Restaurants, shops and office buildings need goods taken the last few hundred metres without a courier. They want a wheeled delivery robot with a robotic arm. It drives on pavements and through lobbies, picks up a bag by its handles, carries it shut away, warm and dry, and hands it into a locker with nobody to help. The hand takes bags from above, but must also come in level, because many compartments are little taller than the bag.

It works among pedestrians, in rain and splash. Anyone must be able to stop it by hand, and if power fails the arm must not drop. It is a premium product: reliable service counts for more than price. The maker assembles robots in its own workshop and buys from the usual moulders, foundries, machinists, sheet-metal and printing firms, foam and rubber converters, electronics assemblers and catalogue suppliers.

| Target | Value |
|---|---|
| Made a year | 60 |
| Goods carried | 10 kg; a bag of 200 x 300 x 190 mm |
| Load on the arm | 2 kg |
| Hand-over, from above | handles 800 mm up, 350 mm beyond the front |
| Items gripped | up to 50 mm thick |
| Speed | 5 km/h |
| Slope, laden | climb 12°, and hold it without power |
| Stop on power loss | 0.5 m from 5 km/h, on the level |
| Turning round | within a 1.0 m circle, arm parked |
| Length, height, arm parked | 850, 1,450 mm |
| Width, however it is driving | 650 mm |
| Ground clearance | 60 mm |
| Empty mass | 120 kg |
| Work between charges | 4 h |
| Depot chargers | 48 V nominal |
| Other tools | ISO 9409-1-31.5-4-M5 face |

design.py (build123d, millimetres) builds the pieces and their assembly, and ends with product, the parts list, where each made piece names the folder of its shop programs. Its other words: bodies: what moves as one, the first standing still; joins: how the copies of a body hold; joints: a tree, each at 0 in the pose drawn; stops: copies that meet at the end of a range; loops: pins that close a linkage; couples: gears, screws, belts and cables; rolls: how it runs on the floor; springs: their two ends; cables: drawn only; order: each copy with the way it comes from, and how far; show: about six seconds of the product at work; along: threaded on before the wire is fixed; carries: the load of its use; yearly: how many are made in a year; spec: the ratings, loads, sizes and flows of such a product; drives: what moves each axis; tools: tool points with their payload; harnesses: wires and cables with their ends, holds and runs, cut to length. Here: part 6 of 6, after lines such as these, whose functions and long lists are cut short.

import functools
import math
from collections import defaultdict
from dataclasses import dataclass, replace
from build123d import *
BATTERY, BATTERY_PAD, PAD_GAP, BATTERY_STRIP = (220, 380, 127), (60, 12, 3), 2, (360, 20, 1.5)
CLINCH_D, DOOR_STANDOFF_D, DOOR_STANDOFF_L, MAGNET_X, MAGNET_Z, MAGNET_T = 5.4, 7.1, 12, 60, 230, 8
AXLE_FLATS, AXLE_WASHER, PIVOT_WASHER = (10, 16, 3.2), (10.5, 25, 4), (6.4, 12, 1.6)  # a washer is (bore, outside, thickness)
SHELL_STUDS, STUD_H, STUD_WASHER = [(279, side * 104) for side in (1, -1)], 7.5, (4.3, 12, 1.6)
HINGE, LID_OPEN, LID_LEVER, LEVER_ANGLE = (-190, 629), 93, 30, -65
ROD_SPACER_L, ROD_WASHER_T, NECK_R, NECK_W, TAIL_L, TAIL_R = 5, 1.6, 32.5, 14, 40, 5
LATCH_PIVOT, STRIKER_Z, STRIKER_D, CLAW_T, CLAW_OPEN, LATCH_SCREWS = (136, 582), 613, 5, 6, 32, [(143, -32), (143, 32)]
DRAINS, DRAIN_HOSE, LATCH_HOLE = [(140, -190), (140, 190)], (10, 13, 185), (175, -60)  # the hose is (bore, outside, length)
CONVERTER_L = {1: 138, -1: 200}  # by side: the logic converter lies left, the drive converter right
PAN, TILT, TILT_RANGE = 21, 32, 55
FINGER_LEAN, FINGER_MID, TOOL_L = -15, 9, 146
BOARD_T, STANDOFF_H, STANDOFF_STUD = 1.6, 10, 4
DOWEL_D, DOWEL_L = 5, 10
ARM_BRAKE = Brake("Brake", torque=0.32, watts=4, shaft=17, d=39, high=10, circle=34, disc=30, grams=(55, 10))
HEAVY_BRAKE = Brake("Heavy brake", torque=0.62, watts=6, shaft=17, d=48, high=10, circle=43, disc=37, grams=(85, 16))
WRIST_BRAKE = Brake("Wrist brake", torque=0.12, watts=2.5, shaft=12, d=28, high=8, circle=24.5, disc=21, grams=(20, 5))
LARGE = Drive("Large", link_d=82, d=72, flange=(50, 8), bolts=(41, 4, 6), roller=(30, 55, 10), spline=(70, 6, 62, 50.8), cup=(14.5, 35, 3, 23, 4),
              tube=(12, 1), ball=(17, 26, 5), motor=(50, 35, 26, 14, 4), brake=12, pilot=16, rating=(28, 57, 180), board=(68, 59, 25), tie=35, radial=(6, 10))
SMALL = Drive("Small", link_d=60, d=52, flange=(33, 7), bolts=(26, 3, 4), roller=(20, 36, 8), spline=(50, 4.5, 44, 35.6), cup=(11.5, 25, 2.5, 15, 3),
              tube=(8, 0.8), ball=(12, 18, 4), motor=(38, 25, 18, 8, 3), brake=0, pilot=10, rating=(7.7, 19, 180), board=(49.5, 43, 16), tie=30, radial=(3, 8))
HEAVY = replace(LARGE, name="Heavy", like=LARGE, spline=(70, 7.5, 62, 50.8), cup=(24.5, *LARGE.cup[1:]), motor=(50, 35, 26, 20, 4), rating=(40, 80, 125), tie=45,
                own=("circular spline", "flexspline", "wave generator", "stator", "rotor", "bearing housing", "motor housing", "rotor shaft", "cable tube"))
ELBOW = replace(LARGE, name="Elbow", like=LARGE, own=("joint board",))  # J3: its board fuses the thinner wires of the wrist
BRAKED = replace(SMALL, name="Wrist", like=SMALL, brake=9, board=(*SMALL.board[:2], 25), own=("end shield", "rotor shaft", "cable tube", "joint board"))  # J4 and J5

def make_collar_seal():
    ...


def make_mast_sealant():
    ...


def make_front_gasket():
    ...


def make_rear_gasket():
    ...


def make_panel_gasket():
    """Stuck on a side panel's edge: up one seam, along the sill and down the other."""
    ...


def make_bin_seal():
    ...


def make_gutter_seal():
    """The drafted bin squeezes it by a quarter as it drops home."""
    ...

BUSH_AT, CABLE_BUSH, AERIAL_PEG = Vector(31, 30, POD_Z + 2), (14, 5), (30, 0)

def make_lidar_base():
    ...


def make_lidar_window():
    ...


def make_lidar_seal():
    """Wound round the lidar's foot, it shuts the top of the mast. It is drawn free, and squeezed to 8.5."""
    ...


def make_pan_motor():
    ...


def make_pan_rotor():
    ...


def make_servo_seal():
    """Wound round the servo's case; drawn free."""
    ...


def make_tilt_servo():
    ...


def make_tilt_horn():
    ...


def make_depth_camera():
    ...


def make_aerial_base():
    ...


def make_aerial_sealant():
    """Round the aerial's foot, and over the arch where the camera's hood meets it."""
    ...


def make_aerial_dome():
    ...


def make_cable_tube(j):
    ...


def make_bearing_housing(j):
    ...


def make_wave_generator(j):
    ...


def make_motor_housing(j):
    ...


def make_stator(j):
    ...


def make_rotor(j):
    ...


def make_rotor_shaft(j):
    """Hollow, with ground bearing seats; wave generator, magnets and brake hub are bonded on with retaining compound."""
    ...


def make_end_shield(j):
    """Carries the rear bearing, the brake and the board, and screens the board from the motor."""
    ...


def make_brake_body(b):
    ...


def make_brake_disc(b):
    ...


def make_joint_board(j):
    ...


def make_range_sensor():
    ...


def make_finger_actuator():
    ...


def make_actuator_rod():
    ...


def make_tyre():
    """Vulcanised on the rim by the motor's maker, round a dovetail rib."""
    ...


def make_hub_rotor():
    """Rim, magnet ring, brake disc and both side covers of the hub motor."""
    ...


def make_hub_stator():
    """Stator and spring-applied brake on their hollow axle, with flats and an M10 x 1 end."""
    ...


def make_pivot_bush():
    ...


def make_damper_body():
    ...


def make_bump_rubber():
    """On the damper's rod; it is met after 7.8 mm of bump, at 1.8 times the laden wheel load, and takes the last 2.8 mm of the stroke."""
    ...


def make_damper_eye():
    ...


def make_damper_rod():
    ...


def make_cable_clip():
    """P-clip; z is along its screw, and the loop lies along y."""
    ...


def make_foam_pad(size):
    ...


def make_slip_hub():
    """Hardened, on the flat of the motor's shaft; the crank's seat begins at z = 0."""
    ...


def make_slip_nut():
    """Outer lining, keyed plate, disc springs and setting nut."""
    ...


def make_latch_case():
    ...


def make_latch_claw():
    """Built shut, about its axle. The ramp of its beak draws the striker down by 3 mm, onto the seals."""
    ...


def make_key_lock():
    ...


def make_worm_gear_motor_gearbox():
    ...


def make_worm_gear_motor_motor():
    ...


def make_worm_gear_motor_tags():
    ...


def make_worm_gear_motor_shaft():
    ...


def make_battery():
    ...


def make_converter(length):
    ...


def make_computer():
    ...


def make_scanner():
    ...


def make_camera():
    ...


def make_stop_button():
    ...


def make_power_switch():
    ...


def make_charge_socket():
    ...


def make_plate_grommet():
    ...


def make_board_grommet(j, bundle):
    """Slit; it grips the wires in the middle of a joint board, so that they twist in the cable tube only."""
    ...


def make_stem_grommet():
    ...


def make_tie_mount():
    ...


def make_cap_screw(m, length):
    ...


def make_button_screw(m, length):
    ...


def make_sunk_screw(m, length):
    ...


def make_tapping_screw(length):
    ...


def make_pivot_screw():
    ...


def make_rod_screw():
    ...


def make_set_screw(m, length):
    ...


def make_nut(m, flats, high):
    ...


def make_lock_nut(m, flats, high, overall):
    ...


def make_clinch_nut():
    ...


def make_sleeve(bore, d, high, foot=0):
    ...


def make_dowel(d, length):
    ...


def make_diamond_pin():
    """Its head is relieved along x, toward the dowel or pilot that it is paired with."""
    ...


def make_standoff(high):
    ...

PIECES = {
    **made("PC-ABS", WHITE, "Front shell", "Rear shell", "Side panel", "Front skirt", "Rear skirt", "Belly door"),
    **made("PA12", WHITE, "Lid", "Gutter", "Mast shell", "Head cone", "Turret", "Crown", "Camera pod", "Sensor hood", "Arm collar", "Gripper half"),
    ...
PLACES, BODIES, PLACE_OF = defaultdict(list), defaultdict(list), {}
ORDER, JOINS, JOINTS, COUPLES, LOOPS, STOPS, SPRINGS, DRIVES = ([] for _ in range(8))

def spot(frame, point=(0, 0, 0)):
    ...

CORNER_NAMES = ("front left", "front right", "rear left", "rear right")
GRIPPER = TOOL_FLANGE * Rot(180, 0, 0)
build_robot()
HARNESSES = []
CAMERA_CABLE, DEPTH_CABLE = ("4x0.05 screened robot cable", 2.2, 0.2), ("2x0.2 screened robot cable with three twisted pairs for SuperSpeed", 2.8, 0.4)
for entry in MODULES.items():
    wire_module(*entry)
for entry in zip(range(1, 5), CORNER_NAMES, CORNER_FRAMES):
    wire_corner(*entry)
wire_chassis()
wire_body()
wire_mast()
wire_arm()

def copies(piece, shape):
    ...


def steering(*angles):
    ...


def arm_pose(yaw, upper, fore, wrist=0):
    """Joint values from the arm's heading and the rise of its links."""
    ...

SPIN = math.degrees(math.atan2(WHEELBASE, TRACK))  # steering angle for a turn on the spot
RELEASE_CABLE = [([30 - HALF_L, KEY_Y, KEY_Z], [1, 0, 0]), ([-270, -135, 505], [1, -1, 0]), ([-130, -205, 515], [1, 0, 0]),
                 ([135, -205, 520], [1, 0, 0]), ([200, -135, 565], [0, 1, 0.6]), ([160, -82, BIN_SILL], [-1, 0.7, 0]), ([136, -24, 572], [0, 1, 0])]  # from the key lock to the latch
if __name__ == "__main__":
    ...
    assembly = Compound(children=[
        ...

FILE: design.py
        *copies("Heavy wave generator", make_wave_generator(HEAVY)),  # Heavy wave generator
        *copies("Heavy stator", make_stator(HEAVY)),  # Heavy stator
        *copies("Heavy rotor", make_rotor(HEAVY)),  # Heavy rotor
        *copies("Heavy bearing housing", make_bearing_housing(HEAVY)),  # Heavy bearing housing
        *copies("Heavy motor housing", make_motor_housing(HEAVY)),  # Heavy motor housing
        *copies("Heavy rotor shaft", make_rotor_shaft(HEAVY)),  # Heavy rotor shaft
        *copies("Heavy cable tube", make_cable_tube(HEAVY)),  # Heavy cable tube
        *copies("Elbow joint board", make_joint_board(ELBOW)),  # Elbow joint board
        *copies("Wrist end shield", make_end_shield(BRAKED)),  # Wrist end shield
        *copies("Wrist rotor shaft", make_rotor_shaft(BRAKED)),  # Wrist rotor shaft
        *copies("Wrist cable tube", make_cable_tube(BRAKED)),  # Wrist cable tube
        *copies("Wrist joint board", make_joint_board(BRAKED)),  # Wrist joint board
        *copies("Brake body", make_brake_body(ARM_BRAKE)),  # Brake body
        *copies("Brake disc", make_brake_disc(ARM_BRAKE)),  # Brake disc
        *copies("Heavy brake body", make_brake_body(HEAVY_BRAKE)),  # Heavy brake body
        *copies("Heavy brake disc", make_brake_disc(HEAVY_BRAKE)),  # Heavy brake disc
        *copies("Wrist brake body", make_brake_body(WRIST_BRAKE)),  # Wrist brake body
        *copies("Wrist brake disc", make_brake_disc(WRIST_BRAKE)),  # Wrist brake disc
        *copies("Hub stator", make_hub_stator()),  # Hub stator
        *copies("Hub rotor", make_hub_rotor()),  # Hub rotor
        *copies("Tyre", make_tyre()),  # Tyre
        *copies("Damper body", make_damper_body()),  # Damper body
        *copies("Damper rod", make_damper_rod()),  # Damper rod
        *copies("Damper eye", make_damper_eye()),  # Damper eye
        *copies("Pivot bush", make_pivot_bush()),  # Pivot bush
        *copies("Pivot screw", make_pivot_screw()),  # Pivot screw
        *copies("Rod screw", make_rod_screw()),  # Rod screw
        *copies("Rod spacer", make_sleeve(6.2, 10, ROD_SPACER_L)),  # Rod spacer
        *copies("Cable clip", make_cable_clip()),  # Cable clip
        *copies("Worm gear motor gearbox", make_worm_gear_motor_gearbox()),  # Worm gear motor gearbox
        *copies("Worm gear motor motor", make_worm_gear_motor_motor()),  # Worm gear motor motor
        *copies("Worm gear motor tags", make_worm_gear_motor_tags()),  # Worm gear motor tags
        *copies("Worm gear motor shaft", make_worm_gear_motor_shaft()),  # Worm gear motor shaft
        *copies("Finger actuator", make_finger_actuator()),  # Finger actuator
        *copies("Actuator rod", make_actuator_rod()),  # Actuator rod
        *copies("Range sensor", make_range_sensor()),  # Range sensor
        *copies("Pan motor", make_pan_motor()),  # Pan motor
        *copies("Pan rotor", make_pan_rotor()),  # Pan rotor
        *copies("Tilt servo", make_tilt_servo()),  # Tilt servo
        *copies("Tilt horn", make_tilt_horn()),  # Tilt horn
        *copies("Depth camera", make_depth_camera()),  # Depth camera
        *copies("Camera", make_camera()),  # Camera
        *copies("Lidar base", make_lidar_base()),  # Lidar base
        *copies("Lidar window", make_lidar_window()),  # Lidar window
        *copies("Aerial base", make_aerial_base()),  # Aerial base
        *copies("Aerial dome", make_aerial_dome()),  # Aerial dome
        *copies("Scanner", make_scanner()),  # Scanner
        *copies("Battery", make_battery()),  # Battery
        *copies("Drive converter", make_converter(CONVERTER_L[-1])),  # Drive converter
        *copies("Logic converter", make_converter(CONVERTER_L[1])),  # Logic converter
        *copies("Computer", make_computer()),  # Computer
        *copies("Stop button", make_stop_button()),  # Stop button
        *copies("Power switch", make_power_switch()),  # Power switch
        *copies("Charge socket", make_charge_socket()),  # Charge socket
        *copies("Panel nut", make_nut(22, 25, 3)),  # Panel nut
        *copies("Plate grommet", make_plate_grommet()),  # Plate grommet
        *copies("Standoff", make_standoff(STANDOFF_H)),  # Standoff
        *copies("Long standoff", make_standoff(2 * STANDOFF_H)),  # Long standoff
        *copies("Steering grommet", make_board_grommet(LARGE, 4.2)),  # Steering grommet
        *copies("Arm grommet", make_board_grommet(LARGE, 3.6)),  # Arm grommet
        *copies("Wrist grommet", make_board_grommet(SMALL, 2.3)),  # Wrist grommet
        *copies("Stem grommet", make_stem_grommet()),  # Stem grommet
        *copies("Turret grommet", make_sleeve(DEPTH_CABLE[1], CABLE_BUSH[0] + 0.5, CABLE_BUSH[1])),  # Turret grommet
        *copies("Battery pad", make_foam_pad(BATTERY_PAD)),  # Battery pad
        *copies("Battery strip", make_foam_pad(BATTERY_STRIP)),  # Battery strip
        *copies("Bin seal", make_bin_seal()),  # Bin seal
        *copies("Front gasket", make_front_gasket()),  # Front gasket
        *copies("Rear gasket", make_rear_gasket()),  # Rear gasket
        *copies("Panel gasket", make_panel_gasket()),  # Panel gasket
        *copies("Lidar seal", make_lidar_seal()),  # Lidar seal
        *copies("Mast sealant", make_mast_sealant()),  # Mast sealant
        *copies("Aerial sealant", make_aerial_sealant()),  # Aerial sealant
        *copies("Servo seal", make_servo_seal()),  # Servo seal
        *copies("Gutter seal", make_gutter_seal()),  # Gutter seal
        *copies("Drain hose", make_sleeve(*DRAIN_HOSE)),  # Drain hose
        *copies("Collar seal", make_collar_seal()),  # Collar seal
        *copies("Bump rubber", make_bump_rubber()),  # Bump rubber
        *copies("Slip hub", make_slip_hub()),  # Slip hub
        *copies("Slip nut", make_slip_nut()),  # Slip nut
        *copies("Latch case", make_latch_case()),  # Latch case
        *copies("Latch claw", make_latch_claw()),  # Latch claw
        *copies("Key lock", make_key_lock()),  # Key lock
        *copies("Tie mount", make_tie_mount()),  # Tie mount
        *copies("Tapping screw", make_tapping_screw(9.5)),  # Tapping screw
        *copies("Long tapping screw", make_tapping_screw(13)),  # Long tapping screw
        *copies("Gutter screw", make_tapping_screw(25)),  # Gutter screw
        *copies("Aerial bolt", make_cap_screw(8, 16)),  # Aerial bolt
        *copies("Axle nut", make_lock_nut(10, 16, 8.4, 11.4)),  # Axle nut
        *copies("Stud washer", make_sleeve(*STUD_WASHER)),  # Stud washer
        *copies("Axle washer", make_sleeve(*AXLE_WASHER)),  # Axle washer
        *copies("Pivot nut", make_lock_nut(6, 10, 5.2, 7)),  # Pivot nut
        *copies("Pivot washer", make_sleeve(*PIVOT_WASHER)),  # Pivot washer
        *copies("Dowel", make_dowel(DOWEL_D, DOWEL_L)),  # Dowel
        *copies("Diamond pin", make_diamond_pin()),  # Diamond pin
        *copies("Striker pin", make_dowel(STRIKER_D, 24)),  # Striker pin
        *copies("Hinge nut", make_lock_nut(5, 8, 4.7, 6.2)),  # Hinge nut
        *copies("Rod nut", make_nut(5, 8, 2.5)),  # Rod nut
        *copies("Rod washer", make_sleeve(6.4, 12, ROD_WASHER_T)),  # Rod washer
        *copies("Crown screw", make_set_screw(4, 8)),  # Crown screw
        *copies("Crown insert", make_sleeve(4, 5, 6, -6)),  # Crown insert
        *copies("Clinch nut", make_clinch_nut()),  # Clinch nut
        *copies("Door standoff", make_sleeve(4, DOOR_STANDOFF_D, DOOR_STANDOFF_L)),  # Door standoff
        *copies("Door magnet", make_sleeve(0, 12, MAGNET_T)),  # Door magnet
        *copies("Stop pin", make_dowel(8, 24)),  # Stop pin
        *copies("Housing pin", make_dowel(3, 26)),  # Housing pin
        *copies("Finger pin", make_dowel(3, 12)),  # Finger pin
        *copies("Button screw M5x8", make_button_screw(5, 8)),  # Button screw M5x8
        *copies("Button screw M3x10", make_button_screw(3, 10)),  # Button screw M3x10
        *copies("Cap screw M4x10", make_cap_screw(4, 10)),  # Cap screw M4x10
        *copies("Cap screw M3x35", make_cap_screw(3, 35)),  # Cap screw M3x35
        *copies("Cap screw M2.5x25", make_cap_screw(2.5, 25)),  # Cap screw M2.5x25
        *copies("Sunk screw M3x10", make_sunk_screw(3, 10)),  # Sunk screw M3x10
        *copies("Cap screw M4x12", make_cap_screw(4, 12)),  # Cap screw M4x12
        *copies("Button screw M6x25", make_button_screw(6, 25)),  # Button screw M6x25
        *copies("Button screw M4x8", make_button_screw(4, 8)),  # Button screw M4x8
        *copies("Button screw M6x12", make_button_screw(6, 12)),  # Button screw M6x12
        *copies("Button screw M3x6", make_button_screw(3, 6)),  # Button screw M3x6
        *copies("Button screw M4x10", make_button_screw(4, 10)),  # Button screw M4x10
        *copies("Sunk screw M4x8", make_sunk_screw(4, 8)),  # Sunk screw M4x8
        *copies("Button screw M6x16", make_button_screw(6, 16)),  # Button screw M6x16
        *copies("Button screw M6x20", make_button_screw(6, 20)),  # Button screw M6x20
        *copies("Button screw M5x25", make_button_screw(5, 25)),  # Button screw M5x25
        *copies("Button screw M4x12", make_button_screw(4, 12)),  # Button screw M4x12
        *copies("Button screw M6x45", make_button_screw(6, 45)),  # Button screw M6x45
        *copies("Sunk screw M5x16", make_sunk_screw(5, 16)),  # Sunk screw M5x16
        *copies("Cap screw M3x8", make_cap_screw(3, 8)),  # Cap screw M3x8
        *copies("Cap screw M3x12", make_cap_screw(3, 12)),  # Cap screw M3x12
        *copies("Button screw M3x30", make_button_screw(3, 30)),  # Button screw M3x30
        *copies("Cap screw M2.5x10", make_cap_screw(2.5, 10)),  # Cap screw M2.5x10
        *copies("Cap screw M3x10", make_cap_screw(3, 10)),  # Cap screw M3x10
        *copies("Button screw M3x8", make_button_screw(3, 8)),  # Button screw M3x8
        *copies("Cap screw M2x12", make_cap_screw(2, 12)),  # Cap screw M2x12
        *copies("Cap screw M2.5x16", make_cap_screw(2.5, 16)),  # Cap screw M2.5x16
        *copies("Sunk screw M3x8", make_sunk_screw(3, 8)),  # Sunk screw M3x8
        *copies("Cap screw M5x16", make_cap_screw(5, 16)),  # Cap screw M5x16
        *copies("Cap screw M3x16", make_cap_screw(3, 16)),  # Cap screw M3x16
        *copies("Cap screw M3x45", make_cap_screw(3, 45)),  # Cap screw M3x45
        *copies("Cap screw M2x10", make_cap_screw(2, 10)),  # Cap screw M2x10
        *copies("Sunk screw M5x20", make_sunk_screw(5, 20)),  # Sunk screw M5x20
        *copies("Button screw M5x20", make_button_screw(5, 20)),  # Button screw M5x20
        *copies("Sunk screw M4x16", make_sunk_screw(4, 16)),  # Sunk screw M4x16
        *copies("Sunk screw M4x25", make_sunk_screw(4, 25)),  # Sunk screw M4x25
        *copies("Button screw M6x30", make_button_screw(6, 30)),  # Button screw M6x30
        *copies("Cap screw M4x20", make_cap_screw(4, 20)),  # Cap screw M4x20
    ])

product = {
    "name": "Delivery robot with a six-axis arm",
    "yearly": 60,
    "pieces": PIECES,
    "bodies": dict(BODIES),
    "joins": JOINS,
    "joints": JOINTS,
    "loops": LOOPS,
    "couples": COUPLES,
    "stops": STOPS,
    "springs": SPRINGS,
    "drives": DRIVES,
    "tools": [{"on": "Gripper half-1", "at": spot(GRIPPER, (0, 0, TOOL_L - 8)), "payload_kg": 2}],
    "rolls": {"along": [1, 0, 0], "wheels": [[f"{name} wheel", f"Tyre-{k + 1}"] for k, name in enumerate(CORNER_NAMES)]},
    "carries": [{"on": ["Bin-1"], "newtons": 100}],
    "cables": [{"d": 4, "finish": "black plastic", "through": [["chassis", at, way] for at, way in RELEASE_CABLE]}],
    "harnesses": HARNESSES,
    "order": ORDER,
    "show": [
        {"move": {**arm_pose(180, 122, -24), "gripper": 9, "head pan": -PAN, "head tilt": TILT_RANGE - TILT}, "seconds": 1.2},
        {"move": {"gripper": -0.6}, "seconds": 0.8},
        {"move": arm_pose(170, 125, 35), "seconds": 0.8},
        {"move": {**arm_pose(10, 125, 35), "J6": 90, "head tilt": 5 - TILT}, "seconds": 1.2},
        {"move": {**arm_pose(10, 75, 5, 80), "J5": 25, "lid": -LID_OPEN}, "seconds": 2},
        {"move": {"gripper": 9, "latch": -CLAW_OPEN}, "seconds": 0.8},
        {"move": {**arm_pose(10, 135, 10), "J5": 0, "J6": 0, **steering(-SPIN, SPIN, SPIN, -SPIN)}, "seconds": 1},
        {"move": steering(0, 0, 0, 0), "seconds": 0.5},
        {"move": {"roll": -400}, "seconds": 1},
    ],
    "spec": {"size": [738, 500, 1299], "grams": 95000, "volts": 48},
}
